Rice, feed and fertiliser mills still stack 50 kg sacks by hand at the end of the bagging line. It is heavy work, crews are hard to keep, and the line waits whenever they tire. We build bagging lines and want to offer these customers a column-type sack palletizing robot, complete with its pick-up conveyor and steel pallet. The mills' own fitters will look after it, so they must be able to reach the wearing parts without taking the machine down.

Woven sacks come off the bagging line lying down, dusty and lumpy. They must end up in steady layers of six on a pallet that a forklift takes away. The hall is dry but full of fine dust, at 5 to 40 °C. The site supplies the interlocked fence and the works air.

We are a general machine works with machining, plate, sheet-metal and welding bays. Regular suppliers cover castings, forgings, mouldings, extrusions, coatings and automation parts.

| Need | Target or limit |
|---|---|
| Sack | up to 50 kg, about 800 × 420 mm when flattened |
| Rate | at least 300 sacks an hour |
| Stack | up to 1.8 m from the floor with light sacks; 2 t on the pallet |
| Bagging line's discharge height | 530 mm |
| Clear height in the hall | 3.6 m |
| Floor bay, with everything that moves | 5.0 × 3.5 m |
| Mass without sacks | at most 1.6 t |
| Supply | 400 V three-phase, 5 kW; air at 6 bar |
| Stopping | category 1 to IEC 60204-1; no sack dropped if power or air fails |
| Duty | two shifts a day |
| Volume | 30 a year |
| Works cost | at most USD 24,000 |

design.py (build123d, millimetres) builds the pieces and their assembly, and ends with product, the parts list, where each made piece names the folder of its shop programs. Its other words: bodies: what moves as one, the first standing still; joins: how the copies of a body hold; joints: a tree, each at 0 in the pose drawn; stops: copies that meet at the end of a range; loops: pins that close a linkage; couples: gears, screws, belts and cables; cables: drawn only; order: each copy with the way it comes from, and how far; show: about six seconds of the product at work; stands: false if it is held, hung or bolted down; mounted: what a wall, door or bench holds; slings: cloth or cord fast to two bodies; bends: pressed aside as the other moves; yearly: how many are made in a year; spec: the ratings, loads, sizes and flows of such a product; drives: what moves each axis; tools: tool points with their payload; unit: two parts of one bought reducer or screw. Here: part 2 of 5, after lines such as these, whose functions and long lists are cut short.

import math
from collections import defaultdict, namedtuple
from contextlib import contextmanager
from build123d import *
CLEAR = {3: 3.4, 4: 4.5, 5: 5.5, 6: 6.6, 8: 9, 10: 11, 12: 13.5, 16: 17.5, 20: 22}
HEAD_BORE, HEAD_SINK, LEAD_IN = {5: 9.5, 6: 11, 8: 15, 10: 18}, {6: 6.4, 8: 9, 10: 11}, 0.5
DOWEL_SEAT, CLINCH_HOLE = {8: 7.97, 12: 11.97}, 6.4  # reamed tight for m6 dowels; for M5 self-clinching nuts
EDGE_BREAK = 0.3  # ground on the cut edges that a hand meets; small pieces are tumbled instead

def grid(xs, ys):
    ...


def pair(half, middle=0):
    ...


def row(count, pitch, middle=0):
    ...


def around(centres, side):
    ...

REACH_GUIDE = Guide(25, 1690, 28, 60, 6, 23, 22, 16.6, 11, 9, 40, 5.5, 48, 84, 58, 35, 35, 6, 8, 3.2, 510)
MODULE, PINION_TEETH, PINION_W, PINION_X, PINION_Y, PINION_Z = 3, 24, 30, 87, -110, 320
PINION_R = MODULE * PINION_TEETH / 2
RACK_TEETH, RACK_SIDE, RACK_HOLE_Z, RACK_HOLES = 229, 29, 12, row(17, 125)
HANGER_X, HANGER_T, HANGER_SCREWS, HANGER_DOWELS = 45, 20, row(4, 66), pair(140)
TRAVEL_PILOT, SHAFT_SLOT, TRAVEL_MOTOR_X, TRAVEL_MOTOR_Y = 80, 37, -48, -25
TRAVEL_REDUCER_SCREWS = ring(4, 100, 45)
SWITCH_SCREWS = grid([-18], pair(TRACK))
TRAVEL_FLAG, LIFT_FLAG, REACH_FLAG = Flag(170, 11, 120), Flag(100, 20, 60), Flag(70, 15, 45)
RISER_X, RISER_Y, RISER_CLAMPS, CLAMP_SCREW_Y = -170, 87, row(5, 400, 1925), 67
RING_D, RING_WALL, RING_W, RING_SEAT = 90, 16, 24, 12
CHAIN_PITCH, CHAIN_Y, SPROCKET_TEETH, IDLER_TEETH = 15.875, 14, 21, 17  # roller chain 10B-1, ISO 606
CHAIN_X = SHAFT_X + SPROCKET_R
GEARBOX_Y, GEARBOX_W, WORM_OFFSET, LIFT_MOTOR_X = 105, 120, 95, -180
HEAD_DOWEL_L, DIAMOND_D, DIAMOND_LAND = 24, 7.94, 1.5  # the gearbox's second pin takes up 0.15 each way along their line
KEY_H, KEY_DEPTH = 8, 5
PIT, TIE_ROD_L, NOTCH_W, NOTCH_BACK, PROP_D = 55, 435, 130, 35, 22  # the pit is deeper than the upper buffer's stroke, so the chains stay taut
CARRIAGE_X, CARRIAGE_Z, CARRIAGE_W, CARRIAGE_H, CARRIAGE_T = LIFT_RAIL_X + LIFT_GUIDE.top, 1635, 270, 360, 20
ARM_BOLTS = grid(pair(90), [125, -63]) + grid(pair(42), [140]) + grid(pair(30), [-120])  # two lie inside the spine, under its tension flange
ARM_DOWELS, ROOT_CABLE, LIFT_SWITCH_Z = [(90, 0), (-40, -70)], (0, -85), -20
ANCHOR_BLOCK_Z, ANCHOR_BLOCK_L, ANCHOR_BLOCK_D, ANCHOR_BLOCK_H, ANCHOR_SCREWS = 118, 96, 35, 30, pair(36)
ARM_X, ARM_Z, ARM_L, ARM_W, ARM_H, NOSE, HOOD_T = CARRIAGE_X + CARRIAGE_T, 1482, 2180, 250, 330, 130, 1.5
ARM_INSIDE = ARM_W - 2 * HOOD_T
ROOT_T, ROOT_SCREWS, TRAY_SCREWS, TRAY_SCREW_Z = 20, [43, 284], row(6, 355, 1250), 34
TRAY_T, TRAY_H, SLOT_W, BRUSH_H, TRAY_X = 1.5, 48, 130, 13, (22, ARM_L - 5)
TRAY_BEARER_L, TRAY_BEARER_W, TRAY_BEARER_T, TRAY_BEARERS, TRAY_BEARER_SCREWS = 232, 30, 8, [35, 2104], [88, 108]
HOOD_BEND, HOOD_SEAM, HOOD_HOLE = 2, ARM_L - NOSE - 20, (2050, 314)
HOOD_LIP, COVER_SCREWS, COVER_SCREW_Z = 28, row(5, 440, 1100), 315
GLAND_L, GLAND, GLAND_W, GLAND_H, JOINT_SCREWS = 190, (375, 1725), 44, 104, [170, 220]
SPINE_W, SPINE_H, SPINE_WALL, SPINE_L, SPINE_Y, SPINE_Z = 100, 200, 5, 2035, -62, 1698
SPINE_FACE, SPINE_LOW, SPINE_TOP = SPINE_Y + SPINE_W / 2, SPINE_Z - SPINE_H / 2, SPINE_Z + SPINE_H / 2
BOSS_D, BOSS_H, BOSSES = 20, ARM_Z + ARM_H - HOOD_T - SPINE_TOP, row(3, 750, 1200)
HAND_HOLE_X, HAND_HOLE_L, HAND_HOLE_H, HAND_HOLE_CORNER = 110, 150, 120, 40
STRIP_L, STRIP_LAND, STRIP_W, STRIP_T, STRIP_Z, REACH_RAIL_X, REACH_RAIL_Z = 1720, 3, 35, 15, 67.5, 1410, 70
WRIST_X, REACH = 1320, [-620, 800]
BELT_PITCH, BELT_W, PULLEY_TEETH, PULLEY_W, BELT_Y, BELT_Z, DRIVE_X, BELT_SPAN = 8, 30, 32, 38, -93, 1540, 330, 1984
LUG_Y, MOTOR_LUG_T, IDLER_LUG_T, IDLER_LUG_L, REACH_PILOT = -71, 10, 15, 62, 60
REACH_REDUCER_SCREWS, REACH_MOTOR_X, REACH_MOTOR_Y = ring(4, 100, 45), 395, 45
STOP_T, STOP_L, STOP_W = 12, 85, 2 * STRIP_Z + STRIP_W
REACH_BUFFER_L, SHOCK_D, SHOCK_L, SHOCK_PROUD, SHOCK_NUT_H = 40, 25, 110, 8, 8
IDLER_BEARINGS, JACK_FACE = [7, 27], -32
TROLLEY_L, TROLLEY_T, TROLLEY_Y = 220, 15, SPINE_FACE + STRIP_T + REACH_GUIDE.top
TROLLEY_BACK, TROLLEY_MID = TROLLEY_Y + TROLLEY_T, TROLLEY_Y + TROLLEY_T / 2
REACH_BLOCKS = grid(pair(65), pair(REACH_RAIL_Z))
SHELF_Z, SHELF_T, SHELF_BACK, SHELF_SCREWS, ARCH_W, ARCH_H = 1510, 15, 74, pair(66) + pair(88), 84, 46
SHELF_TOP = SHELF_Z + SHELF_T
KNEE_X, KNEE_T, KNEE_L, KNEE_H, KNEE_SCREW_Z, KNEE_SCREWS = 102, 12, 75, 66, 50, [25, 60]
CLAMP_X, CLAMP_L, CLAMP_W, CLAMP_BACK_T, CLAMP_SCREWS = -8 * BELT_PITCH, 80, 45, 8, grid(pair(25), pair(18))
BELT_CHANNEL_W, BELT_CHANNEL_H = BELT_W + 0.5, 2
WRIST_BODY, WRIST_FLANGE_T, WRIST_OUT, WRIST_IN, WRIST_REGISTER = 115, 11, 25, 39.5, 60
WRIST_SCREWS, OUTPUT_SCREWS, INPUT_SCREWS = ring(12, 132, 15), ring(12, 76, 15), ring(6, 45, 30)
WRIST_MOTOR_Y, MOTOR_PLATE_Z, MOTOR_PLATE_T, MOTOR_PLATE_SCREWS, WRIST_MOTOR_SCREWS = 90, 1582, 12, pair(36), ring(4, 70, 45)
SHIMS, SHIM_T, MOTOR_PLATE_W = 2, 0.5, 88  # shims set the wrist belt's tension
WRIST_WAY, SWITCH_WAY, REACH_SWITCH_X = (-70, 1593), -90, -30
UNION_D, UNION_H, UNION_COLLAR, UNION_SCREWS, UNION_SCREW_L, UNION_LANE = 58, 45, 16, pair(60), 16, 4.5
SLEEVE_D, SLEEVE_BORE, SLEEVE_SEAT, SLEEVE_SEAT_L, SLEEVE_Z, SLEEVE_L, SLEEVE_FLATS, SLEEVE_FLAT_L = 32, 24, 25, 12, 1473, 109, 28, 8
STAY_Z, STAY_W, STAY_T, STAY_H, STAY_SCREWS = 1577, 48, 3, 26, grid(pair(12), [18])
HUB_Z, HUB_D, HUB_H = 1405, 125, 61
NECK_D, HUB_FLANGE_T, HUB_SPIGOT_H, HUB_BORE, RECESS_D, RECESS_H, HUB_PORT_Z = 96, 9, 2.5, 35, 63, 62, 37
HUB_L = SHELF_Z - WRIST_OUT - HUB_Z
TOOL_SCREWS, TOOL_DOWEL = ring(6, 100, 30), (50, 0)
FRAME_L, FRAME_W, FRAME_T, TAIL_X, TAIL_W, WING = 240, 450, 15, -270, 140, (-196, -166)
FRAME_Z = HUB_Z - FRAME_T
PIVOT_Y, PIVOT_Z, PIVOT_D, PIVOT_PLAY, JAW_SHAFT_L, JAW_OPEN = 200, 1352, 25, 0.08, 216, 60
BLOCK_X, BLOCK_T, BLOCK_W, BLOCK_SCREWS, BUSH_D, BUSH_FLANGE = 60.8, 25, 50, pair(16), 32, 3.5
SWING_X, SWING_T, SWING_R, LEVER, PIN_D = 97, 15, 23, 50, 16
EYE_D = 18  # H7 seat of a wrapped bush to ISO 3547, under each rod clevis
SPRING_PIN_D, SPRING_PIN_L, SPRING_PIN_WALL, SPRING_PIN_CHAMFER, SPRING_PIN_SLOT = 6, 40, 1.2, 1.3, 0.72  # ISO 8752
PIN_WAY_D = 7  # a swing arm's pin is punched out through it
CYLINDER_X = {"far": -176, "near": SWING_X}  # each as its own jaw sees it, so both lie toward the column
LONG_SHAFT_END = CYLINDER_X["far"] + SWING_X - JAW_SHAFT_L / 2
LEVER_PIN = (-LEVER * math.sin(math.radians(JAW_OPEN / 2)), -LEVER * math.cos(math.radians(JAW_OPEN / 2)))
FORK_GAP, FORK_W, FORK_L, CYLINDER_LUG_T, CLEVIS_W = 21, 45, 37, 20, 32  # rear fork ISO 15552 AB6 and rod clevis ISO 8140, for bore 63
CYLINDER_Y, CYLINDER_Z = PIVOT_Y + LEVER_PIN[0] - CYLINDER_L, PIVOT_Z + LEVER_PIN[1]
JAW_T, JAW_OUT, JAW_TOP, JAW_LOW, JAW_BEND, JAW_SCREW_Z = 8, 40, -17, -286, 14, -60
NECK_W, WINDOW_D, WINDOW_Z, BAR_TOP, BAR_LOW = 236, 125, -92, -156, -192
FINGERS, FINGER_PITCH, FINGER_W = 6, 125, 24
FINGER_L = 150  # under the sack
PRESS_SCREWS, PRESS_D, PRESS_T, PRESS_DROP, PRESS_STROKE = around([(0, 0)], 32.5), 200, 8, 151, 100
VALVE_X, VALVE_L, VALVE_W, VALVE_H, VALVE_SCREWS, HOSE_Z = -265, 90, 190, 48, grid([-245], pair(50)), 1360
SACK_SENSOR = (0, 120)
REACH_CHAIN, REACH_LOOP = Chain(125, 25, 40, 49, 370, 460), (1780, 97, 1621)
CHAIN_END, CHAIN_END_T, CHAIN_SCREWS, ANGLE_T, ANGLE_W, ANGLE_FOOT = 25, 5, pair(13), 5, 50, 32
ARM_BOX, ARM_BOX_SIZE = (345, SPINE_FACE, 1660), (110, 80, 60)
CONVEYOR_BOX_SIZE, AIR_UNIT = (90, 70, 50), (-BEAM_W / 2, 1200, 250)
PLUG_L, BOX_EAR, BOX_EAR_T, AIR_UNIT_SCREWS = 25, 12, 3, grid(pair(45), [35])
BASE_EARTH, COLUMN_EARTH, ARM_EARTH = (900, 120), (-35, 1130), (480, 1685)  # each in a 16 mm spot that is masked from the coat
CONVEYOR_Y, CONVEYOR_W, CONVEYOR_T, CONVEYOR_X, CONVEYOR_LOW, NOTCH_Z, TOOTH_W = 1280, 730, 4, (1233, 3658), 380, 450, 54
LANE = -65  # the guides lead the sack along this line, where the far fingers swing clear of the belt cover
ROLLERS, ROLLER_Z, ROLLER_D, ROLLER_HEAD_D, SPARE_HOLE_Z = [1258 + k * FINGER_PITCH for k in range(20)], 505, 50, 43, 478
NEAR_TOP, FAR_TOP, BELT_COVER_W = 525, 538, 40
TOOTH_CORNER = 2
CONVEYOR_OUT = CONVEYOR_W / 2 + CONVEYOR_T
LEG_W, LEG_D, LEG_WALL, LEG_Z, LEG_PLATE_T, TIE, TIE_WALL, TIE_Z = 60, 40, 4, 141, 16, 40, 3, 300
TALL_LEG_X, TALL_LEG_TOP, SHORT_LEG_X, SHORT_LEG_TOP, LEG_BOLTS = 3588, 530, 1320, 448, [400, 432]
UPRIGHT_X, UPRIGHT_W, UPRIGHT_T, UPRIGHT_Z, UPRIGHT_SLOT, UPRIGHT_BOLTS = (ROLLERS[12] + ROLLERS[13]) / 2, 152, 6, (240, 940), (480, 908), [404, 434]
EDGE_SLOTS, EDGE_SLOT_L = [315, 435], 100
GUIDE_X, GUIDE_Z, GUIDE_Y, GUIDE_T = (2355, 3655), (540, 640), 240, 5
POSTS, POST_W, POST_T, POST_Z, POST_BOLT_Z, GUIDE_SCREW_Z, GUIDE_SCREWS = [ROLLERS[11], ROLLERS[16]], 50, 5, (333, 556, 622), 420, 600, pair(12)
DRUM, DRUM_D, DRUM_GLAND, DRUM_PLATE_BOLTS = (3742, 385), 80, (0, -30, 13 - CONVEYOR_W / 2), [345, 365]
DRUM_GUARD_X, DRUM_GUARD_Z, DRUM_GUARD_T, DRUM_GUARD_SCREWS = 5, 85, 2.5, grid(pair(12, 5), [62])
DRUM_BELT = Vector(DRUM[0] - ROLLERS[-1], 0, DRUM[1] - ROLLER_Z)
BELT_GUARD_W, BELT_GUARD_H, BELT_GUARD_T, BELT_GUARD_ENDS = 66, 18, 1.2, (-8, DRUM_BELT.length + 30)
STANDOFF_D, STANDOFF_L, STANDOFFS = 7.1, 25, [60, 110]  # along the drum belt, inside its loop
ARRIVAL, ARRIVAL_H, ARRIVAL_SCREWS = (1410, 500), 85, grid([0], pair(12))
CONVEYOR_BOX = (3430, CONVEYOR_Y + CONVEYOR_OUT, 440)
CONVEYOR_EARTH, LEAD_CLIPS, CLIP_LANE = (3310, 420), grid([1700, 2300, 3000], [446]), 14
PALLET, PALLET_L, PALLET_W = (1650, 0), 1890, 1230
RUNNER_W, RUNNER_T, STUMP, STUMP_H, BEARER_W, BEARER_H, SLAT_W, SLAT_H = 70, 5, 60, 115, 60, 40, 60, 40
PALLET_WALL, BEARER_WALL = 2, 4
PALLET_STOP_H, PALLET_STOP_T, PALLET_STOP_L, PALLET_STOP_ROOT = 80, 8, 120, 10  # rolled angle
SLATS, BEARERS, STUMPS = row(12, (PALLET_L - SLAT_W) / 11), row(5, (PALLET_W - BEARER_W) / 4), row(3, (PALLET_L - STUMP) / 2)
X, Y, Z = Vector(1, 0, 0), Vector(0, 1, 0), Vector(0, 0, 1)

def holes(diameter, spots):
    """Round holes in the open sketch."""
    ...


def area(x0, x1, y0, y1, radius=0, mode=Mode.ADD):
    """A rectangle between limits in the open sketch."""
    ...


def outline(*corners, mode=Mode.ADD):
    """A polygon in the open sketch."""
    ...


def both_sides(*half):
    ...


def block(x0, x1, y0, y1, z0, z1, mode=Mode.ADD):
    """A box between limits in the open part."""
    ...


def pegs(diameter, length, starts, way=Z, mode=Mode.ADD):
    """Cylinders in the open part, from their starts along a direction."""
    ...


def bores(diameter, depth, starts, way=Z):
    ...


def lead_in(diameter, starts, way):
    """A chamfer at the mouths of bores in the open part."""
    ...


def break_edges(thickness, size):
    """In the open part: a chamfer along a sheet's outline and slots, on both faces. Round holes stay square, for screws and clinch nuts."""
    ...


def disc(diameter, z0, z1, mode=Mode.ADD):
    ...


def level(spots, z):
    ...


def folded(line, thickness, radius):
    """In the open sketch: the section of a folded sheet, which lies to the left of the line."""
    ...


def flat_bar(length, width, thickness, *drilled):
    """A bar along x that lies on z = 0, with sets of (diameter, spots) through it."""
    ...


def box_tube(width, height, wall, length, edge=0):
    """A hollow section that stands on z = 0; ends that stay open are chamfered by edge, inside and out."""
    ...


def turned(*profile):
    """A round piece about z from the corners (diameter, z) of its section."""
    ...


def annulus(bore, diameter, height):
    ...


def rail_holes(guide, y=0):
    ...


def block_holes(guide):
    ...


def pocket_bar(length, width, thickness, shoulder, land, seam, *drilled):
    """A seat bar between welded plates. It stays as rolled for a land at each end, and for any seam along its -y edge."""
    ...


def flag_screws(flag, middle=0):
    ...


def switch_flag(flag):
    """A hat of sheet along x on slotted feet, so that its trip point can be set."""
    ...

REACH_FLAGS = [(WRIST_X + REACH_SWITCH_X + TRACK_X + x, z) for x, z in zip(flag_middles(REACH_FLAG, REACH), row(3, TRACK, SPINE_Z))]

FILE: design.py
def make_anchor_block():
    """Its face y = 0 lies on the carriage's back."""
    with BuildPart() as anchor:
        block(*pair(ANCHOR_BLOCK_L / 2), 0, ANCHOR_BLOCK_D, *pair(ANCHOR_BLOCK_H / 2))
        bores(12.5, ANCHOR_BLOCK_H, level(grid(pair(CHAIN_Y), [CARRIAGE_X - CHAIN_X]), -ANCHOR_BLOCK_H / 2))
        bores(10, 22, [(x, 0, 0) for x in ANCHOR_SCREWS], Y)
    return anchor.part


def make_arm_root():
    low = ARM_Z - CARRIAGE_Z
    with BuildPart() as root:
        with BuildSketch():
            area(*pair(ARM_INSIDE / 2), low + 1, low + ARM_H - 2, 4)
            area(ARM_INSIDE / 2 - 4, ARM_W, low + ARM_H - HOOD_LIP - 2, low + ARM_H, mode=Mode.SUBTRACT)  # for the hood's lip
            holes(CLEAR[16], ARM_BOLTS)
            holes(12, ARM_DOWELS)
            holes(24, [ROOT_CABLE])
        extrude(amount=ROOT_T)
        lead_in(12, level(ARM_DOWELS, 0), Z)
        for side in (-1, 1):
            bores(5, 12, [(side * ARM_INSIDE / 2, low + z, ROOT_T / 2) for z in ROOT_SCREWS], X * -side)
    return root.part


def make_arm_spine():
    spots = grid(pair(ARM_BOX_SIZE[0] / 2 + BOX_EAR, ARM_BOX[0]), [ARM_BOX[2]]) + [ARM_EARTH] + [(x, z) for middle, z in REACH_FLAGS for x in flag_screws(REACH_FLAG, middle)]
    with BuildPart() as spine:
        add(box_tube(SPINE_W, SPINE_H, SPINE_WALL, SPINE_L))
        bores(5, SPINE_WALL, [(SPINE_W / 2, z - SPINE_Z, x - ARM_X - ROOT_T) for x, z in spots], -X)
        with BuildSketch(Plane((-SPINE_W / 2, 0, HAND_HOLE_X), Z, X)):  # for the wrench on the two inner root bolts
            RectangleRounded(HAND_HOLE_L, HAND_HOLE_H, HAND_HOLE_CORNER)
        extrude(amount=SPINE_WALL, mode=Mode.SUBTRACT)
    return spine.part


STRIP_SHOULDER = REACH_RAIL_Z - STRIP_Z - REACH_GUIDE.width / 2


def make_rail_strip():
    return pocket_bar(STRIP_L, STRIP_W, STRIP_T, STRIP_SHOULDER, STRIP_LAND, 0, (REACH_GUIDE.screw, rail_holes(REACH_GUIDE, REACH_RAIL_Z - STRIP_Z)))


def make_switch_flag():
    return switch_flag(REACH_FLAG)


def make_motor_lug():
    with BuildPart() as lug:
        with BuildSketch():
            area(-55, 55, -50, SPINE_LOW - BELT_Z)
            fillet(vertices().group_by(Axis.Y)[0], 15)
            holes(REACH_PILOT, [(0, 0)])
            holes(CLEAR[6], REACH_REDUCER_SCREWS)
        extrude(amount=MOTOR_LUG_T)
        lead_in(REACH_PILOT, [(0, 0, 0)], Z)
    return lug.part


def make_idler_lug():
    top, low = SPINE_LOW - BELT_Z, ARM_Z + TRAY_T + TRAY_BEARER_T - BELT_Z
    with BuildPart() as lug:
        with BuildSketch():
            outline((JACK_FACE, -25), (-12, -25), (5, low), (35, low), (35, 25), (-35, top), (-75 - IDLER_LUG_L, top), (-75 - IDLER_LUG_L, top - 22), (JACK_FACE, 22))
            SlotCenterToCenter(16, 17.3, mode=Mode.SUBTRACT)
        extrude(amount=IDLER_LUG_T)
        bores(8, 24, [(JACK_FACE, 0, IDLER_LUG_T / 2)], X)  # for the jack screw
    return lug.part


IDLER_STUD = [(16, -14), (17, -13.5), (17, 0), (30, 0), (30, 2.5), (21, 2.5), (21, IDLER_BEARINGS[0]), (17, IDLER_BEARINGS[0]), (17, IDLER_BEARINGS[1] + 9.6), (16, IDLER_BEARINGS[1] + 10.1)]


def make_idler_stud():
    return turned((10.5, IDLER_STUD[0][1]), *IDLER_STUD, (10.5, IDLER_STUD[-1][1]))


def make_stop_lug():
    return flat_bar(STOP_L, STOP_W, STOP_T, (SHOCK_D, [(TROLLEY_MID - SPINE_FACE - STOP_L / 2, 0)]))


def make_hood_boss():
    return annulus(5, BOSS_D, BOSS_H)


def make_tray_bearer():
    return flat_bar(TRAY_BEARER_L, TRAY_BEARER_W, TRAY_BEARER_T, (5, [(side * y, 0) for side in (-1, 1) for y in TRAY_BEARER_SCREWS]))


HOOD_SIDE = [(0, 0), (ARM_L, 0), (ARM_L, ARM_H - NOSE), (ARM_L - NOSE, ARM_H), (0, ARM_H)]
HOOD_ROOT_SCREWS, HOOD_TRAY_SCREWS = grid([ROOT_T / 2], ROOT_SCREWS), grid(TRAY_SCREWS, [TRAY_SCREW_Z])
FAR_SCREWS = HOOD_TRAY_SCREWS + grid(JOINT_SCREWS, [TRAY_SCREW_Z]) + grid(COVER_SCREWS, [COVER_SCREW_Z])


def make_hood_top(edge=EDGE_BREAK):
    """Near side, top and far lip in one sheet. It lifts off with the trays and the wiring in place."""
    relief = HOOD_BEND + HOOD_T + 0.5
    with BuildPart() as hood:
        with BuildSketch(Plane.YZ):
            folded([(ARM_INSIDE / 2, ARM_H - HOOD_LIP), (ARM_INSIDE / 2, ARM_H), (-ARM_W / 2, ARM_H), (-ARM_W / 2, 0)], HOOD_T, HOOD_BEND)
        extrude(amount=HOOD_SEAM)
        with BuildSketch(Plane.XZ.offset(ARM_INSIDE / 2)):
            outline(*HOOD_SIDE)
            area(HOOD_SEAM, ARM_L, 0, ARM_H - relief, mode=Mode.INTERSECT)
        extrude(amount=HOOD_T)
        bores(CLEAR[5], HOOD_T, [(x, -ARM_W / 2, z) for x, z in HOOD_ROOT_SCREWS + HOOD_TRAY_SCREWS + [HOOD_HOLE]], Y)
        bores(CLEAR[5], HOOD_T, level(grid(BOSSES, [SPINE_Y]), ARM_H), -Z)
        bores(CLINCH_HOLE, HOOD_T, [(x, ARM_INSIDE / 2, COVER_SCREW_Z) for x in COVER_SCREWS], -Y)
        break_edges(HOOD_T, edge)
    return hood.part


def make_hood_nose(edge=EDGE_BREAK):
    with BuildPart() as nose:
        with BuildSketch(Plane.XZ):
            folded([(ARM_L, 0), (ARM_L, ARM_H - NOSE), (ARM_L - NOSE, ARM_H), (HOOD_SEAM, ARM_H)], HOOD_T, HOOD_BEND)
        extrude(amount=ARM_INSIDE / 2, both=True)
        break_edges(HOOD_T, edge)
    return nose.part


def far_side(x0, x1, edge):
    with BuildPart() as side:
        with BuildSketch():
            outline(*HOOD_SIDE)
            holes(CLEAR[5], HOOD_ROOT_SCREWS + FAR_SCREWS)
            with Locations((GLAND[0] - ARM_X, GLAND[1] - ARM_Z)):
                SlotOverall(GLAND_H, GLAND_W, rotation=90, mode=Mode.SUBTRACT)
            area(x0, x1, 0, ARM_H, mode=Mode.INTERSECT)
        extrude(amount=HOOD_T)
        break_edges(HOOD_T, edge)
    return side.part


def make_gland_plate(edge=EDGE_BREAK):
    """Stays on the arm with the cables."""
    return far_side(0, GLAND_L, edge)


def make_hood_far_side(edge=EDGE_BREAK):
    """The service cover over guides, wrist and cable chain."""
    return far_side(GLAND_L + 1, ARM_L, edge)


def arm_tray(side, nuts, floor_holes):
    line = [(side * SLOT_W / 2, 0), (side * ARM_INSIDE / 2, 0), (side * ARM_INSIDE / 2, TRAY_H)]
    with BuildPart() as tray:
        with BuildSketch(Plane.YZ.offset(TRAY_X[0])):
            folded(line[::side], TRAY_T, 2)
        extrude(amount=TRAY_X[1] - TRAY_X[0])
        bores(CLINCH_HOLE, TRAY_T, [(x, side * ARM_INSIDE / 2, TRAY_SCREW_Z) for x in nuts], Y * -side)
        bores(CLEAR[5], TRAY_T, level(grid(TRAY_BEARERS, [side * y for y in TRAY_BEARER_SCREWS]) + floor_holes, 0))
    return tray.part


def make_near_tray():
    return arm_tray(-1, TRAY_SCREWS, [])


def make_far_tray():
    return arm_tray(1, TRAY_SCREWS + JOINT_SCREWS, [(REACH_LOOP[0] - REACH_CHAIN.fixed + CHAIN_END - ARM_X, REACH_LOOP[1] + y) for y in CHAIN_SCREWS])


# ---------------------------------------------------------------- trolley and wrist

TROLLEY_CHAIN_X = REACH_LOOP[0] - REACH_CHAIN.moving + CHAIN_END - WRIST_X
TROLLEY_CHAIN_Z = REACH_LOOP[2] + REACH_CHAIN.radius + REACH_CHAIN.height / 2


def make_trolley_plate():
    """Heights count from the spine's middle; the face z = 0 is its back."""
    block_screws = around(REACH_BLOCKS, REACH_GUIDE.across)
    low = SHELF_TOP - SPINE_Z
    with BuildPart() as plate:
        with BuildSketch():
            area(*pair(TROLLEY_L / 2), low, 104)
            area(*pair(ARCH_W / 2), low - 20, low + ARCH_H, 8, Mode.SUBTRACT)  # arch for the reducer and its belt
            holes(CLEAR[6], block_screws)
            holes(CLEAR[5], grid(MOTOR_PLATE_SCREWS, [MOTOR_PLATE_Z + MOTOR_PLATE_T / 2 - SPINE_Z]) + grid(pair(KNEE_X), [low + KNEE_SCREW_Z]))
            holes(24, [(WRIST_WAY[0], WRIST_WAY[1] - SPINE_Z)])
            holes(18, [(SWITCH_WAY, 0)])
            holes(5, [(REACH_SWITCH_X + x, z) for x, z in SWITCH_SCREWS] + [(x, STAY_Z + z - SPINE_Z) for x, z in STAY_SCREWS])
            holes(6, [(TROLLEY_CHAIN_X + x, TROLLEY_CHAIN_Z + ANGLE_FOOT - SPINE_Z) for x in CHAIN_SCREWS])
        extrude(amount=TROLLEY_T)
        bores(HEAD_BORE[6], HEAD_SINK[6], level(block_screws, 0))
        bores(6, 14, [(x, low, TROLLEY_T / 2) for x in SHELF_SCREWS], Y)
    return plate.part


def make_trolley_shelf():
    half, front = TROLLEY_L / 2, BELT_Y - CLAMP_W / 2
    with BuildPart() as shelf:
        with BuildSketch():
            outline((-half, front), (CLAMP_X + CLAMP_L / 2, front), (half, TROLLEY_Y - KNEE_L), (half, SHELF_BACK), (-half, SHELF_BACK))
            holes(WRIST_BODY, [(0, 0)])
            holes(5, WRIST_SCREWS)
            holes(CLEAR[6], grid(SHELF_SCREWS, [TROLLEY_MID]))
            holes(CLEAR[5], grid(pair(KNEE_X), [TROLLEY_Y - y for y in KNEE_SCREWS]))
            with Locations((CLAMP_X, BELT_Y)):
                holes(4, CLAMP_SCREWS)
        extrude(amount=SHELF_T)
        lead_in(WRIST_BODY, [(0, 0, 0)], Z)
    return shelf.part


def make_trolley_knee():
    with BuildPart() as knee:
        with BuildSketch():
            outline((0, 0), (0, KNEE_H), (-24, KNEE_H), (-KNEE_L, 20), (-KNEE_L, 0))
        extrude(amount=KNEE_T)
        bores(5, 14, [(-y, 0, KNEE_T / 2) for y in KNEE_SCREWS], Y)
        bores(5, 14, [(0, KNEE_SCREW_Z, KNEE_T / 2)], -X)
    return knee.part


def make_wrist_motor_plate():
    back = TROLLEY_BACK + SHIMS * SHIM_T - WRIST_MOTOR_Y
    with BuildPart() as plate:
        with BuildSketch():
            area(*pair(MOTOR_PLATE_W / 2), back, 30)
            holes(50, [(0, 0)])  # spigot of a 60 mm servo flange
            holes(5, WRIST_MOTOR_SCREWS)
        extrude(amount=MOTOR_PLATE_T)
        lead_in(50, [(0, 0, MOTOR_PLATE_T)], -Z)
        bores(5, 14, [(x, back, MOTOR_PLATE_T / 2) for x in MOTOR_PLATE_SCREWS], Y)
    return plate.part


def make_belt_shim():
    return flat_bar(MOTOR_PLATE_W, MOTOR_PLATE_T, SHIM_T, (CLEAR[5], grid(MOTOR_PLATE_SCREWS, [0])))


def make_belt_back_plate():
    """Its edges bottom on the clamp when the belt's back is squeezed by a tenth."""
    with BuildPart() as plate:
        add(flat_bar(CLAMP_L, CLAMP_W, CLAMP_BACK_T, (CLEAR[4], CLAMP_SCREWS)))
        block(*pair(CLAMP_L / 2), *pair(BELT_CHANNEL_W / 2), CLAMP_BACK_T - BELT_CHANNEL_H, CLAMP_BACK_T, Mode.SUBTRACT)
    return plate.part


HUB_TOP = HUB_L + HUB_SPIGOT_H
HUB_OUTSIDE = [(HUB_D - 2, 0), (HUB_D, 1), (HUB_D, HUB_H - 2), (HUB_D - 4, HUB_H), (NECK_D + 4, HUB_H), (NECK_D, HUB_H + 2), (NECK_D, HUB_L - 0.5), (NECK_D - 1, HUB_L),
               (WRIST_REGISTER - 0.04, HUB_L), (WRIST_REGISTER - 0.04, HUB_TOP - 0.5), (WRIST_REGISTER - 1, HUB_TOP)]
HUB_INSIDE = [(RECESS_D + 2, 0), (RECESS_D, 1), (RECESS_D, RECESS_H), (HUB_BORE, RECESS_H), (HUB_BORE, HUB_TOP - 0.5), (HUB_BORE + 1, HUB_TOP)]


def make_wrist_hub():
    with BuildPart() as hub:
        add(turned(*HUB_OUTSIDE, *HUB_INSIDE[::-1]))
        bores(CLEAR[5], HUB_L, level(OUTPUT_SCREWS, 0))
        bores(HEAD_BORE[5], HUB_L - HUB_FLANGE_T, level(OUTPUT_SCREWS, 0))
        for turn in UNION_SCREWS:
            way, middle = X.rotate(Axis.Z, turn), Z * (RECESS_H - UNION_COLLAR / 2)
            bores(5, HUB_D / 2, [middle], way)
            bores(CLEAR[5], HUB_D / 2, [middle + way * (RECESS_D / 2 + UNION_SCREW_L)], way)
        bores(10, 25, level(TOOL_SCREWS, 0))
        bores(DOWEL_SEAT[8], 12, level([TOOL_DOWEL], 0))
        lead_in(DOWEL_SEAT[8], level([TOOL_DOWEL], 0), Z)
        bores(24, HUB_D / 2, [(-HUB_D / 2, 0, HUB_PORT_Z)], X)  # air and signals come out here
    return hub.part


SLEEVE = [(SLEEVE_SEAT + 1, 0), (SLEEVE_SEAT, 0.5), (SLEEVE_SEAT, SLEEVE_SEAT_L), (SLEEVE_BORE, SLEEVE_SEAT_L), (SLEEVE_BORE, SLEEVE_L - 1), (SLEEVE_BORE + 2, SLEEVE_L)]


def make_wrist_sleeve():
    """Stands still inside the spinning input shaft, and leads hose and lead down to the rotary union."""
    with BuildPart() as sleeve:
        add(turned((SLEEVE_D, 0), *SLEEVE, (SLEEVE_D, SLEEVE_L)))
        for x in pair(SLEEVE_FLATS):
            block(*pair(SLEEVE_FLATS / 2, x), *pair(SLEEVE_D / 2), SLEEVE_L - SLEEVE_FLAT_L, SLEEVE_L, Mode.SUBTRACT)
    return sleeve.part


def make_union_stay():
    """Its fork takes the sleeve's flats loosely; the wrist's axis is z."""
    with BuildPart() as stay:
        with BuildSketch(Plane.YZ):
            folded([(-SLEEVE_D / 2, 0), (TROLLEY_Y, 0), (TROLLEY_Y, STAY_H)], STAY_T, STAY_T)
        extrude(amount=STAY_W / 2, both=True)
        with BuildSketch():
            area(*pair(SLEEVE_FLATS / 2 + 0.15), -SLEEVE_D, SLEEVE_D / 2 + 0.5, 4)
        extrude(amount=STAY_T, mode=Mode.SUBTRACT)
        bores(CLEAR[5], STAY_T, [(x, TROLLEY_Y, z) for x, z in STAY_SCREWS], -Y)
    return stay.part


# ---------------------------------------------------------------- gripper

SPIGOT = [(19, -8), (19.97, -7.5), (19.97, 0), (RECESS_D - 0.04, 0), (RECESS_D - 0.04, 5), (RECESS_D - 2, 6)]
FRAME_BLOCK_SCREWS = grid(pair(BLOCK_X + BLOCK_T / 2), [y + s for y in pair(PIVOT_Y) for s in BLOCK_SCREWS])


def make_tool_spigot():
    with BuildPart() as spigot:
        add(turned((0, SPIGOT[0][1]), *SPIGOT, (0, SPIGOT[-1][1])))
        bores(CLEAR[6], SPIGOT[-1][1], level(PRESS_SCREWS, 0))
    return spigot.part


def make_gripper_frame(edge=EDGE_BREAK):
    with BuildPart() as frame:
        with BuildSketch():
            Rectangle(FRAME_L, FRAME_W)
            area(TAIL_X, 0, *pair(TAIL_W / 2))
            area(WING[0], 0, WING[1], 0)
            fillet(vertices(), 15)
            holes(20, [(0, 0)])
            holes(8, [TOOL_DOWEL])
            holes(CLEAR[10], TOOL_SCREWS)
            holes(CLEAR[6], PRESS_SCREWS + VALVE_SCREWS)
            holes(CLEAR[8], FRAME_BLOCK_SCREWS)
            holes(18, [SACK_SENSOR])
        extrude(amount=FRAME_T)
        lead_in(20, [(0, 0, FRAME_T)], -Z)
        lead_in(8, level([TOOL_DOWEL], FRAME_T), -Z)
        break_edges(FRAME_T, edge)
    return frame.part


def make_cylinder_lug():
    top = FRAME_Z - CYLINDER_Z
    with BuildPart() as lug:
        with BuildSketch():
            Circle(20)
            outline((20, 0), (28, top), (-28, top), (-20, 0))
            holes(PIN_D, [(0, 0)])
        extrude(amount=CYLINDER_LUG_T)
    return lug.part


def make_bearing_block():
    top = FRAME_Z - PIVOT_Z
    with BuildPart() as housing:
        with BuildSketch():
            Circle(BLOCK_W / 2)
            area(*pair(BLOCK_W / 2), 0, top)
            holes(BUSH_D, [(0, 0)])
        extrude(amount=BLOCK_T)
        lead_in(BUSH_D, [(0, 0, BLOCK_T)], -Z)
        bores(8, 19, [(x, top, BLOCK_T / 2) for x in BLOCK_SCREWS], -Y)
    return housing.part


ACROSS_LEVER = X.rotate(Axis.Z, -JAW_OPEN / 2)


def jaw_shaft(start, levers=()):
    d, end = PIVOT_D - PIVOT_PLAY, JAW_SHAFT_L / 2
    with BuildPart() as shaft:
        add(turned((0, start), (d - 2, start), (d, start + 1), (d, end - 1), (d - 2, end), (0, end)))
        bores(SPRING_PIN_D, PIVOT_D, [(0, -PIVOT_D / 2, z) for z in pair(SWING_X)], Y)  # square to the cylinder's pull, on the neutral axis
        for z in levers:
            bores(SPRING_PIN_D, PIVOT_D, [ACROSS_LEVER * -PIVOT_D / 2 + Z * z], ACROSS_LEVER)
    return shaft.part


def make_near_jaw_shaft():
    return jaw_shaft(-JAW_SHAFT_L / 2)


def make_far_jaw_shaft():
    return jaw_shaft(LONG_SHAFT_END, [CYLINDER_X["far"]])


def make_jaw_lever():
    side = ACROSS_LEVER
    with BuildPart() as lever:
        with BuildSketch():
            Circle(SWING_R)
            with Locations(LEVER_PIN):
                Circle(16)
            outline(*[tuple(corner)[:2] for corner in (side * 22, side * -22, Vector(LEVER_PIN) - side * 15, Vector(LEVER_PIN) + side * 15)])
            holes(PIVOT_D, [(0, 0)])
            holes(EYE_D, [LEVER_PIN])
        extrude(amount=SWING_T)
        bores(SPRING_PIN_D, 2 * SWING_R, [side * -SWING_R + Z * SWING_T / 2], side)  # for the cross pin
    return lever.part


def make_swing_arm():
    pad, heel = JAW_OUT - JAW_T, JAW_SCREW_Z - 24
    with BuildPart() as arm:
        with BuildSketch():
            Circle(SWING_R)
            with Locations(LEVER_PIN):
                Circle(16)
            outline((-20, 0), (LEVER_PIN[0] - 10, LEVER_PIN[1]), (LEVER_PIN[0], LEVER_PIN[1] - 14), (-PIN_WAY_D, heel), (pad, heel), (pad, -25), (20, 0))
            holes(PIVOT_D, [(0, 0)])
            holes(EYE_D, [LEVER_PIN])
        extrude(amount=SWING_T)
        bores(SPRING_PIN_D, 2 * SWING_R, [(0, SWING_R, SWING_T / 2)], -Y)  # for the cross pin, which a punch drives out
        bores(PIN_WAY_D, -SWING_R - heel, [(0, heel, SWING_T / 2)], Y)
        bores(8, 18, [(pad, JAW_SCREW_Z, SWING_T / 2)], -X)
    return arm.part


def make_jaw():
    """Its shaft's axis is x; the fingers point toward -y."""
    half = ((FINGERS - 1) * FINGER_PITCH + FINGER_W) / 2
    with BuildPart() as jaw:
        with BuildSketch(Plane.YZ):
            folded([(JAW_OUT - FINGER_L, JAW_LOW), (JAW_OUT, JAW_LOW), (JAW_OUT, 0)], JAW_T, JAW_BEND)
        extrude(amount=half + 1, both=True)
        with BuildSketch(Plane.XZ) as comb:
            outline(*both_sides((half, JAW_LOW - 20), (half, BAR_TOP), (NECK_W / 2, BAR_TOP), (NECK_W / 2, JAW_TOP)))
            fillet(comb.vertices().group_by(Axis.Y)[1], 24)
            fillet(comb.vertices().group_by(Axis.Y)[-1], 10)
            holes(WINDOW_D, [(0, WINDOW_Z)])
            holes(CLEAR[8], grid(pair(SWING_X), [JAW_SCREW_Z]))
            for x in row(FINGERS - 1, FINGER_PITCH):
                area(*pair((FINGER_PITCH - FINGER_W) / 2, x), JAW_LOW - 40, BAR_LOW, 10, Mode.SUBTRACT)
        extrude(amount=FINGER_L, both=True, mode=Mode.INTERSECT)
        fillet(jaw.edges().filter_by(Axis.Z).group_by(Axis.Y)[0], 10)
    return jaw.part


def make_press_plate():
    return turned((CLEAR[8], PRESS_T), (CLEAR[8], 4.5), (18, 0), (PRESS_D, 0), (PRESS_D, PRESS_T))  # countersunk for ISO 10642


# ---------------------------------------------------------------- conveyor and pallet

FRAME_BOLTS = grid([SHORT_LEG_X, TALL_LEG_X], LEG_BOLTS) + grid([UPRIGHT_X], UPRIGHT_BOLTS) + grid(POSTS, [POST_BOLT_Z])
FRAME_NUTS = [*grid(pair(CONVEYOR_BOX_SIZE[0] / 2 + BOX_EAR, CONVEYOR_BOX[0]), [CONVEYOR_BOX[2]]), CONVEYOR_EARTH, *LEAD_CLIPS,
              *[(ARRIVAL[0] + x, ARRIVAL[1] + z) for x, z in ARRIVAL_SCREWS]]

def conveyor_frame(side, top, nuts, edge):
    """Its inner face lies on y = 0, and its metal toward that side."""
    t = CONVEYOR_T
    cover = [(-BELT_COVER_W, top)] if side > 0 else []  # keeps hands out of the roller belts
    with BuildPart() as frame:
        with BuildSketch(Plane.YZ.offset(CONVEYOR_X[0])):
            folded([(-side * 32, CONVEYOR_LOW), (side * t, CONVEYOR_LOW), (side * t, top), *cover][::side], t, t)
        extrude(amount=CONVEYOR_X[1] - CONVEYOR_X[0])
        with BuildSketch(Plane.XZ):
            area(CONVEYOR_X[0], SHORT_LEG_X + LEG_W, CONVEYOR_LOW, CONVEYOR_LOW + 2 * t + 2)  # the flange ends short of the inner leg
            if side < 0:  # notches for the fingers
                for x in ROLLERS[:-1]:
                    area(x + TOOTH_W / 2, x + FINGER_PITCH - TOOTH_W / 2, NOTCH_Z, top + 10, 5)
            for diameter, spots in ((CLEAR[8], grid(ROLLERS, [ROLLER_Z, SPARE_HOLE_Z] if side < 0 else [ROLLER_Z]) + FRAME_BOLTS), (CLINCH_HOLE, nuts)):
                if spots:
                    with Locations(*spots):
                        Circle(diameter / 2)
        extrude(amount=40, both=True, mode=Mode.SUBTRACT)
        if side < 0:
            fillet(edges().filter_by(Axis.Y).group_by(Axis.Z)[-1], TOOTH_CORNER)
        break_edges(t, edge)
    return frame.part


def make_conveyor_near_frame(edge=EDGE_BREAK):
    return conveyor_frame(-1, NEAR_TOP, [], edge)


def make_conveyor_far_frame(edge=EDGE_BREAK):
    return conveyor_frame(1, FAR_TOP, FRAME_NUTS, edge)


def make_tall_leg():
    with BuildPart() as leg:
        add(box_tube(LEG_W, LEG_D, LEG_WALL, TALL_LEG_TOP - LEG_Z))
        for diameter, depth in ((CLEAR[8], LEG_D), (14, LEG_WALL)):  # spacer sleeves go through the outer wall
            bores(diameter, depth, [(0, -LEG_D / 2, z - LEG_Z) for z in LEG_BOLTS + DRUM_PLATE_BOLTS], Y)
    return leg.part


def make_short_leg():
    with BuildPart() as leg:
        add(box_tube(LEG_W, LEG_D, LEG_WALL, SHORT_LEG_TOP - LEG_Z))
        for diameter, depth in ((CLEAR[8], LEG_D), (14, LEG_WALL)):  # spacer sleeves go through the inner wall
            bores(diameter, depth, [(0, LEG_D / 2, z - LEG_Z) for z in LEG_BOLTS], -Y)
    return leg.part


def make_leg_plate():
    return flat_bar(LEG_W, LEG_D, LEG_PLATE_T, (16, [(0, 0)]))


def make_long_tie():
    return box_tube(TIE, TIE, TIE_WALL, 2 * CONVEYOR_OUT)


def make_short_tie():
    return box_tube(TIE, TIE, TIE_WALL, CONVEYOR_W - 2 * LEG_D)


def make_upright(edge=EDGE_BREAK):
    crown = UPRIGHT_Z[1] - UPRIGHT_W / 2
    with BuildPart() as upright:
        with BuildSketch():
            area(*pair(UPRIGHT_W / 2), UPRIGHT_Z[0], crown)
            with Locations((0, crown)):
                Circle(UPRIGHT_W / 2)
            with Locations((0, sum(UPRIGHT_SLOT) / 2)):
                SlotOverall(UPRIGHT_SLOT[1] - UPRIGHT_SLOT[0], CLEAR[20], rotation=90, mode=Mode.SUBTRACT)
            with Locations(*grid(pair(FINGER_PITCH / 2), EDGE_SLOTS)):
                SlotOverall(EDGE_SLOT_L, CLEAR[8], rotation=90, mode=Mode.SUBTRACT)
            holes(CLEAR[8], grid([0], UPRIGHT_BOLTS) + grid(pair(FINGER_PITCH / 2), [ROLLER_Z]))
        extrude(amount=UPRIGHT_T)
        break_edges(UPRIGHT_T, edge)
    return upright.part


def guide_post(side):
    """Its foot's inner face lies on y = 0; it reaches in toward +y."""
    reach = CONVEYOR_OUT - side * LANE - GUIDE_Y - GUIDE_T
    with BuildPart() as post:
        with BuildSketch(Plane.YZ):
            folded([(0, POST_Z[0]), (0, POST_Z[1]), (reach, POST_Z[1]), (reach, POST_Z[2])], POST_T, POST_T)
        extrude(amount=POST_W / 2, both=True)
        with BuildSketch(Plane.XZ):
            with Locations((0, (POST_Z[0] + 20 + ROLLER_Z + 10) / 2)):
                SlotOverall(ROLLER_Z - POST_Z[0] - 10, CLEAR[8], rotation=90)
        extrude(amount=POST_T, mode=Mode.SUBTRACT)
        bores(CLEAR[6], POST_T, [(x, reach, GUIDE_SCREW_Z) for x in GUIDE_SCREWS], -Y)
    return post.part


def make_guide_post():
    return guide_post(-1)


def make_far_guide_post():
    return guide_post(1)


def make_sack_guide(edge=EDGE_BREAK):
    spots = [(post + x - sum(GUIDE_X) / 2, GUIDE_SCREW_Z - sum(GUIDE_Z) / 2) for post in POSTS for x in GUIDE_SCREWS]
    with BuildPart() as guide:
        add(flat_bar(GUIDE_X[1] - GUIDE_X[0], GUIDE_Z[1] - GUIDE_Z[0], GUIDE_T, (5, spots)))
        break_edges(GUIDE_T, edge)
    return guide.part


def drum_plate(side, edge=0):
    """The drum's axis is its origin."""
    leg, frame_end = TALL_LEG_X - DRUM[0], CONVEYOR_X[1] + 1 - DRUM[0]
    with BuildPart() as plate:
        with BuildSketch():
            area(-38, 38, -115, DRUM_GUARD_Z)
            area(leg - 25, 0, DRUM_PLATE_BOLTS[0] - DRUM[1] - 13, DRUM_PLATE_BOLTS[1] - DRUM[1] + 13)
            fillet(vertices(), 4)
            if side > 0:  # closes the drum belt's outer side
                outline((frame_end, -20), (0, -20), (0, DRUM_GUARD_Z), (frame_end + 10, FAR_TOP - DRUM[1]), (frame_end, FAR_TOP - DRUM[1]))
                spots = [DRUM_BELT.normalized() * s - DRUM_BELT for s in STANDOFFS]
                holes(STANDOFF_D, [(spot.X, spot.Z) for spot in spots])
            else:  # open stay under the bracket
                outline((-38, -100), (-38, -115), (24, -218), (32, -218), (38, -115), (38, -100))
                outline((-26, -115), (23, -197), (28, -115), mode=Mode.SUBTRACT)
            holes(CLEAR[12], [(0, 0)])
            holes(CLEAR[8], [(leg, z - DRUM[1]) for z in DRUM_PLATE_BOLTS])
            holes(CLEAR[5], [(DRUM_GUARD_X + x, z) for x, z in DRUM_GUARD_SCREWS])
        extrude(amount=CONVEYOR_T)
        break_edges(CONVEYOR_T, edge)
    return plate.part


def make_drum_plate(edge=EDGE_BREAK):
    return drum_plate(-1, edge)


def make_far_drum_plate():
    return drum_plate(1)


def make_belt_guard():
    """A channel round the drum belt and both its nips; the last roller's axis is z, and the belt runs along +x."""
    gap = ROLLER_HEAD_D + 4
    with BuildPart() as guard:
        with BuildSketch(Plane.YZ.offset(BELT_GUARD_ENDS[0])):
            folded(both_sides((BELT_GUARD_W / 2, -BELT_GUARD_H), (BELT_GUARD_W / 2, BELT_GUARD_T)), BELT_GUARD_T, BELT_GUARD_T)
        extrude(amount=BELT_GUARD_ENDS[1] - BELT_GUARD_ENDS[0])
        with BuildSketch():
            with Locations((-gap, 0), (DRUM_BELT.length + gap, 0)):
                SlotCenterToCenter(2 * gap, gap)
        extrude(amount=BELT_GUARD_T, mode=Mode.SUBTRACT)
        bores(CLEAR[5], BELT_GUARD_T, level(grid(STANDOFFS, [0]), 0))
    return guard.part


def make_drum_guard(edge=EDGE_BREAK):
    with BuildPart() as guard:
        with BuildSketch(Plane.YZ):
            folded(both_sides((CONVEYOR_W / 2, DRUM_GUARD_Z - 35), (CONVEYOR_W / 2, DRUM_GUARD_Z)), DRUM_GUARD_T, DRUM_GUARD_T)
        extrude(amount=33, both=True)
        bores(CLINCH_HOLE, CONVEYOR_W, [(x, -CONVEYOR_W / 2, z) for x, z in DRUM_GUARD_SCREWS], Y)
        with BuildSketch(Plane.XY.offset(DRUM_GUARD_Z)):  # vents over the drum motor
            with Locations(*grid([0], [-290, -130])):
                SlotOverall(44, 6)
            with Locations((0, 170)):
                SlotOverall(60, 8, rotation=90)
        extrude(amount=-DRUM_GUARD_T, mode=Mode.SUBTRACT)
        break_edges(DRUM_GUARD_T, edge)
    return guard.part


def make_pallet_stop():
    """Sawn from rolled angle, whose square heel meets the thin runner at the floor. Its face lies on y = 0, and its foot toward +y."""
    h, t = PALLET_STOP_H, PALLET_STOP_T
    with BuildPart() as stop:
        with BuildSketch(Plane.YZ):
            outline((0, 0), (h, 0), (h, t), (t, t), (t, h), (0, h))
            fillet([vertices().sort_by_distance(Vector(t, t))[0]], PALLET_STOP_ROOT)
        extrude(amount=PALLET_STOP_L / 2, both=True)
        bores(CLEAR[12], t, level(grid(pair(35), [48]), 0))  # for floor anchors
    return stop.part


def make_pallet_runner():
    return flat_bar(PALLET_L + 40, RUNNER_W, RUNNER_T, (16, grid(STUMPS, [0])))  # the holes drain the zinc


def make_pallet_leg():
    return box_tube(STUMP, STUMP, PALLET_WALL, STUMP_H)


def make_pallet_bearer(edge=EDGE_BREAK):
    return box_tube(BEARER_W, BEARER_H, BEARER_WALL, PALLET_L, edge)


def make_pallet_slat(edge=EDGE_BREAK):
    with BuildPart() as slat:
        add(box_tube(SLAT_W, SLAT_H, PALLET_WALL, PALLET_W, edge))
        bores(10, PALLET_WALL, [(0, SLAT_H / 2, PALLET_W / 2 + y) for y in BEARERS], -Y)  # vents for the zinc bath
    return slat.part


# ---------------------------------------------------------------- standard parts

CAP_HEAD = {3: (5.5, 2.5), 4: (7, 3), 5: (8.5, 4), 6: (10, 5), 8: (13, 6), 10: (16, 8), 12: (18, 10), 16: (24, 14)}
BUTTON_HEAD, LOCK_NUT_H = {5: (9.5, 3), 6: (10.5, 4)}, {8: 9.2, 10: 11.4, 12: 14.4, 16: 19.6}
HEXAGON = {8: (13, 5.3, 6.8), 10: (16, 6.4, 8.4), 12: (18, 7.5, 10.8), 16: (24, 10, 14.8), 20: (30, 12.5, 18)}


def with_hexagon(body, across, z0, z1, mode):
    with BuildPart() as part:
        add(body)
        with BuildSketch(Plane.XY.offset(z0)):
            RegularPolygon(across / 2, 6, major_radius=False)
        extrude(amount=z1 - z0, mode=mode)
    return part.part


def make_cap_screw(d, length):
    head, key = CAP_HEAD[d]
    return with_hexagon(turned((0, -length), (d, -length), (d, 0), (head, 0), (head, d), (0, d)), key, 0.45 * d, d, Mode.SUBTRACT)


def make_button_screw(d, length):
    head, key = BUTTON_HEAD[d]
    body = turned((0, -length), (d, -length), (d, 0), (head, 0), (head, 0.15 * d), (0.8 * d, 0.55 * d), (0, 0.55 * d))
    return with_hexagon(body, key, 0.15 * d, d, Mode.SUBTRACT)


def make_hexagon_bolt(d, length):
    return with_hexagon(turned((0, -length), (d, -length), (d, 0), (0, 0)), HEXAGON[d][0], 0, HEXAGON[d][1], Mode.ADD)


def make_set_screw(d, length):
    return with_hexagon(turned((0, -length), (d - 1.2, -length), (d, 0.6 - length), (d, 0), (0, 0)), d / 2, -0.4 * length, 0, Mode.SUBTRACT)


def make_countersunk_screw(d, length):
    return with_hexagon(turned((0, -length), (d, -length), (d, -0.62 * d), (2.24 * d, 0), (0, 0)), 5, -3, 0, Mode.SUBTRACT)


def make_nut(d):
    with BuildPart() as nut:
        with BuildSketch():
            RegularPolygon(HEXAGON[d][0] / 2, 6, major_radius=False)
            holes(d, [(0, 0)])
        extrude(amount=HEXAGON[d][2])
    return nut.part


def make_lock_nut(d):
    across, _, height = HEXAGON[d]
    with BuildPart() as nut:
        add(make_nut(d))
        add(turned((d, height), (0.94 * across, height), (0.8 * across, LOCK_NUT_H[d]), (d, LOCK_NUT_H[d])))
    return nut.part


def make_clinch_nut(d):
    return turned((d, -0.9), (CLINCH_HOLE, -0.9), (CLINCH_HOLE, 0), (8.7, 0), (8.7, 2), (d, 2))


def make_spring_pin():
    """As it sits in its hole; it is up to 0.7 larger when free."""
    with BuildPart() as pin:
        with Locations((0, 0, -SPRING_PIN_L / 2)):
            Cylinder(SPRING_PIN_D / 2, SPRING_PIN_L)
            chamfer(pin.edges().filter_by(GeomType.CIRCLE), SPRING_PIN_CHAMFER, 0.5 * SPRING_PIN_WALL)
            Cylinder(SPRING_PIN_D / 2 - SPRING_PIN_WALL, SPRING_PIN_L, mode=Mode.SUBTRACT)
        with Locations((0, -SPRING_PIN_D / 2, -SPRING_PIN_L / 2)):
            Box(SPRING_PIN_SLOT, SPRING_PIN_D, SPRING_PIN_L, mode=Mode.SUBTRACT)
    return pin.part


def make_dowel(d, length):
    return turned((0, 0), (d - 2, 0), (d, 1), (d, length - 1), (d - 2, length), (0, length))


def make_diamond_pin(d, shank, length):
    """A round shank that stands on z = 0, and a head that is relieved to two lands, toward +x and -x."""
    tip = (DIAMOND_D + DIAMOND_LAND / math.tan(math.radians(30))) / 2 - DIAMOND_LAND ** 2 / 4 / DIAMOND_D
    side = tip * math.tan(math.radians(30))
    with BuildPart() as pin:
        add(turned((0, 0), (d - 2, 0), (d, 1), (d, shank), (DIAMOND_D, shank), (DIAMOND_D, length - 1), (DIAMOND_D - 2, length), (0, length)))
        with BuildSketch(Plane.XY.offset(shank)):
            Circle(d)
            outline((tip, 0), (0, side), (-tip, 0), (0, -side), mode=Mode.SUBTRACT)
        extrude(amount=length - shank, mode=Mode.SUBTRACT)
    return pin.part


def make_key(width, length):
    with BuildPart() as key:
        with BuildSketch():
            SlotOverall(length, width, rotation=90)
        extrude(amount=KEY_H)
    return key.part


def make_tie_rod():
    return turned((0, 0), (16, 0), (16, -TIE_ROD_L), (0, -TIE_ROD_L))


def make_jaw_bush():
    return turned((PIVOT_D, BUSH_FLANGE), (39, BUSH_FLANGE), (39, 0), (BUSH_D + 0.05, 0), (BUSH_D + 0.05, -21), (BUSH_D - 1, -21.5), (PIVOT_D, -21.5))


def make_clevis_bush():
    h, d = SWING_T / 2, EYE_D + 0.05
    return turned((PIN_D, -h), (d - 0.5, -h), (d, 0.6 - h), (d, h - 0.6), (d - 0.5, h), (PIN_D, h))


def make_clevis_pin(fork):
    h, d = fork / 2, PIN_D - 0.05
    return turned((0, h + 3), (22, h + 3), (22, h), (d, h), (d, -h - 0.2), (12, -h - 0.2), (12, -h - 1.55), (d, -h - 1.55), (d, -h - 4), (14, -h - 5), (0, -h - 5))


def make_leg_cap():
    with BuildPart() as cap:
        with BuildSketch():
            RectangleRounded(LEG_W, LEG_D, 2 * LEG_WALL)
        extrude(amount=5)
        chamfer(cap.edges().group_by(Axis.Z)[-1], 2)
        with BuildSketch():
            RectangleRounded(LEG_W - 2 * LEG_WALL + 0.1, LEG_D - 2 * LEG_WALL + 0.1, LEG_WALL)
        extrude(amount=-14)
    return cap.part


def make_e_clip():
    with BuildPart() as clip:
        with BuildSketch():
            Circle(11.5)
            holes(12, [(0, 0)])
            area(0, 12, -5.2, 5.2, mode=Mode.SUBTRACT)
        extrude(amount=1.3)
    return clip.part


def make_buffer(diameter, length, stud, stud_length):
    return turned((0, -stud_length), (stud, -stud_length), (stud, 0), (diameter, 0), (diameter, length - 3), (diameter - 6, length), (0, length))


def make_shock_absorber():
    """Threaded body, rod and button; the rod stands out."""
    back, button = SHOCK_PROUD - SHOCK_L, REACH_BUFFER_L - 7
    return turned((0, back), (SHOCK_D, back), (SHOCK_D, SHOCK_PROUD), (8, SHOCK_PROUD), (8, button), (15, button), (15, REACH_BUFFER_L), (0, REACH_BUFFER_L))


def make_buffer_nut():
    with BuildPart() as nut:
        with BuildSketch():
            RegularPolygon(16, 6, major_radius=False)
            holes(SHOCK_D, [(0, 0)])
        extrude(amount=SHOCK_NUT_H)
    return nut.part


def make_ring_buffer():
    """A tubular elastomer damper along x that stands on its flat."""
    with BuildPart() as buffer:
        pegs(RING_D + 2, RING_W, [(-RING_W / 2, 0, RING_D / 2 - 1)], X)
        bores(RING_D + 2 - 2 * RING_WALL, RING_W, [(-RING_W / 2, 0, RING_D / 2 - 1)], X)
        block(*pair(RING_W), *pair(RING_D), -5, 0, Mode.SUBTRACT)
        disc(CLEAR[8], 0, RING_D, Mode.SUBTRACT)
        disc(14, RING_SEAT, RING_D, Mode.SUBTRACT)
    return buffer.part


# ---------------------------------------------------------------- guides and drives, as bought

def rail_section(g, play=0):
    """In the open sketch."""
    w, n, h = g.width / 2 + play, g.waist / 2 + play, g.height
    outline(*both_sides((w, -play), (w, h * 0.45), (n, h * 0.58), (n, h * 0.68), (w, h * 0.8), (w, h * 0.95 + play), (w - h * 0.05, h + play)))


def make_rail(g):
    with BuildPart() as rail:
        with BuildSketch(Plane.YZ):
            rail_section(g)
        extrude(amount=g.length / 2, both=True)
        with Locations(*level(rail_holes(g), g.height)):
            CounterBoreHole((g.screw + 1) / 2, g.head / 2, g.sink, g.height)
    return rail.part


def make_block(g):
    with BuildPart() as carriage:
        block(*pair(g.steel_l / 2), *pair(g.block_w / 2), g.gap, g.top)
        block(*pair(g.block_l / 2), *pair(g.block_w / 2 - 1), g.gap, g.top - 2)  # end caps with wipers
        with BuildSketch(Plane.YZ):
            rail_section(g, 0.15)
        extrude(amount=g.block_l, both=True, mode=Mode.SUBTRACT)
        bores(g.tap, g.deep, level(block_holes(g), g.top), -Z)
        pegs(8, 12, [(g.block_l / 2, 0, g.top - 9)], X)  # grease nipple
    return carriage.part


def keyed_bore(diameter, key, key_top, z0, z1):
    """In the open part: a bore with its keyway toward +x."""
    disc(diameter, z0, z1, Mode.SUBTRACT)
    block(0, key_top, *pair(key / 2), z0, z1, Mode.SUBTRACT)


def make_rack():
    pitch, slope = math.pi * MODULE, math.tan(math.radians(20))
    root, mouth = pitch / 4 + 0.05 - 1.25 * MODULE * slope, pitch / 4 + 0.05 + MODULE * slope
    floor, half = RACK_SIDE - 2.25 * MODULE, RACK_TEETH * pitch / 2
    teeth = [(x + dx, z) for x in row(RACK_TEETH, pitch) for dx, z in ((-mouth, RACK_SIDE), (-root, floor), (root, floor), (mouth, RACK_SIDE))]
    with BuildPart() as rack:
        with BuildSketch():
            outline((half, RACK_SIDE), (half, 0), (-half, 0), (-half, RACK_SIDE), *teeth)
            holes(CLEAR[8], grid(RACK_HOLES, [RACK_HOLE_Z]))
        extrude(amount=RACK_SIDE)
        bores(14, 9, level(grid(RACK_HOLES, [RACK_HOLE_Z]), 0))
    return rack.part


def make_pinion():
    base = PINION_R * math.cos(math.radians(20))

    def flank(r):
        angles = [math.acos(base / radius) for radius in (PINION_R, max(r, base))]
        turn = math.pi / 2 / PINION_TEETH - 0.05 / PINION_R + math.tan(angles[0]) - angles[0] - math.tan(angles[1]) + angles[1]
        return r * math.cos(turn), r * math.sin(turn)

    upper = [flank(base + (PINION_R + MODULE - base) * k / 4) for k in range(5)]
    lower = [(x, -y) for x, y in upper]
    with BuildSketch() as tooth:
        with BuildLine():
            Spline(*lower)
            Line(lower[-1], upper[-1])
            Spline(*upper)
            Polyline(upper[0], (0, 0), lower[0])
        make_face()
    with BuildPart() as pinion:
        with BuildSketch():
            Circle(PINION_R - 1.25 * MODULE)
            with PolarLocations(0, PINION_TEETH):
                add(tooth.sketch)
        extrude(amount=PINION_W)
        disc(54, -17, 0)
        keyed_bore(25, 8, 15.8, -17, PINION_W)
        bores(8, 27, [(0, 0, -8.5)], X)
    return pinion.part


# A servo's flange lies on z = 0 and its body below; plug: where its hybrid cable ends, on its +y side
Servo = namedtuple("Servo", "side length rotor shaft plug way cable")
TRAVEL_SERVO = Servo(100, 185, 54, 22, (0, 80, -100), Z, 13)
LIFT_SERVO = Servo(176, 330, 90, 24, (GEARBOX_Y - RISER_Y, 102, -70), -Z, 13)
REACH_SERVO = Servo(80, 130, 42, 19, (-18, 51, -60), Z, 10)
WRIST_SERVO = Servo(60, 120, 30, 14, (-9, 40, -100), -Z, 10)


def servo_fittings(s):
    """In the open part: the angled plug, and the room in which the rotor turns."""
    size = min(24, s.side / 4)
    root = Vector(s.plug) - s.way * (1.2 * size)
    block(*pair(size / 2, root.X), s.side / 2 - 12, root.Y + size / 2, *pair(size / 2, root.Z))
    pegs(size * 0.85, 1.2 * size, [root], s.way)
    disc(s.rotor + 1, -0.62 * s.length - 0.3, -0.16 * s.length + 0.3, Mode.SUBTRACT)
    disc(s.shaft + 0.1, -0.9 * s.length - 0.3, 5, Mode.SUBTRACT)


def make_servo(s, spigot=0, screws=()):
    with BuildPart() as case:
        with BuildSketch():
            RectangleRounded(s.side, s.side, s.side / 30)
        extrude(amount=-8)
        for z0, z1, inset in ((8, 0.7 * s.length, 1), (0.7 * s.length, s.length, 0)):  # stator, then the cap over brake and encoder
            with BuildSketch(Plane.XY.offset(-z0)):
                Rectangle(s.side - inset, s.side - inset)
                chamfer(vertices(), 0.29 * s.side if screws else 0.15 * s.side)
            extrude(amount=z0 - z1)
        if spigot:
            disc(spigot - 0.04, 0, 3)
            bores(CLEAR[5], 8, level(screws, -8))
        servo_fittings(s)
    return case.part


def make_lift_motor():
    s = LIFT_SERVO
    with BuildPart() as case:
        add(turned((0, 0), (s.side, 0), (s.side, -16), (s.side - 20, -16), (s.side - 20, -160), (s.side, -160), (s.side, -168), (s.side - 20, -168),
                   (s.side - 20, -275), (s.side - 12, -275), (s.side - 12, 20 - s.length), (s.side - 60, -s.length), (0, -s.length)))
        with BuildSketch(Plane.XY.offset(-16)):  # cooling ribs, over stator and brake
            with PolarLocations(s.side / 2 - 6, 12, 15):
                Rectangle(14, 18)
        extrude(amount=-250)
        servo_fittings(s)
    return case.part


def make_rotor(s, shaft_length, worm=0):
    with BuildPart() as rotor:
        disc(s.rotor, -0.62 * s.length, -0.16 * s.length)
        disc(s.shaft, -0.9 * s.length, shaft_length)
        if worm:
            disc(worm, *pair(40, -LIFT_MOTOR_X))
    return rotor.part


def make_travel_reducer():
    """Its flange lies on z = 0, and the motor toward +x."""
    middle, motor = TRAVEL_MOTOR_X - HANGER_X, TRAVEL_MOTOR_Y - PINION_Y
    with BuildPart() as case:
        block(-55, 55, -55, 55, *pair(55, middle))
        chamfer(case.edges(), 6)
        disc(115, middle + 55, 0)
        add(turned((0, 0), (TRAVEL_PILOT - 0.04, 0), (TRAVEL_PILOT - 0.04, 3), (TRAVEL_PILOT - 2, 4), (0, 4)))
        pegs(90, motor - 55, [(55, 0, middle)], X)
        block(motor - 14, motor, *pair(TRAVEL_SERVO.side / 2), *pair(TRAVEL_SERVO.side / 2, middle))
        disc(35.1, middle - 20.3, 4, Mode.SUBTRACT)
        disc(84.5, -45.3, -22.7, Mode.SUBTRACT)  # the planet carrier turns here
        bores(TRAVEL_SERVO.shaft + 0.1, motor, [(0, 0, middle)], X)
        bores(10, 18, level(TRAVEL_REDUCER_SCREWS, 0), -Z)
    return case.part


def make_travel_output():
    seat, end = PINION_X - 17 - HANGER_X, PINION_X + PINION_W - HANGER_X
    with BuildPart() as shaft:
        disc(35, TRAVEL_MOTOR_X - HANGER_X - 20, seat)
        disc(84, -45, -23)
        disc(24.98, seat, end)
        block(0, 15.5, -4, 4, seat + 2, end - 3)  # key
    return shaft.part
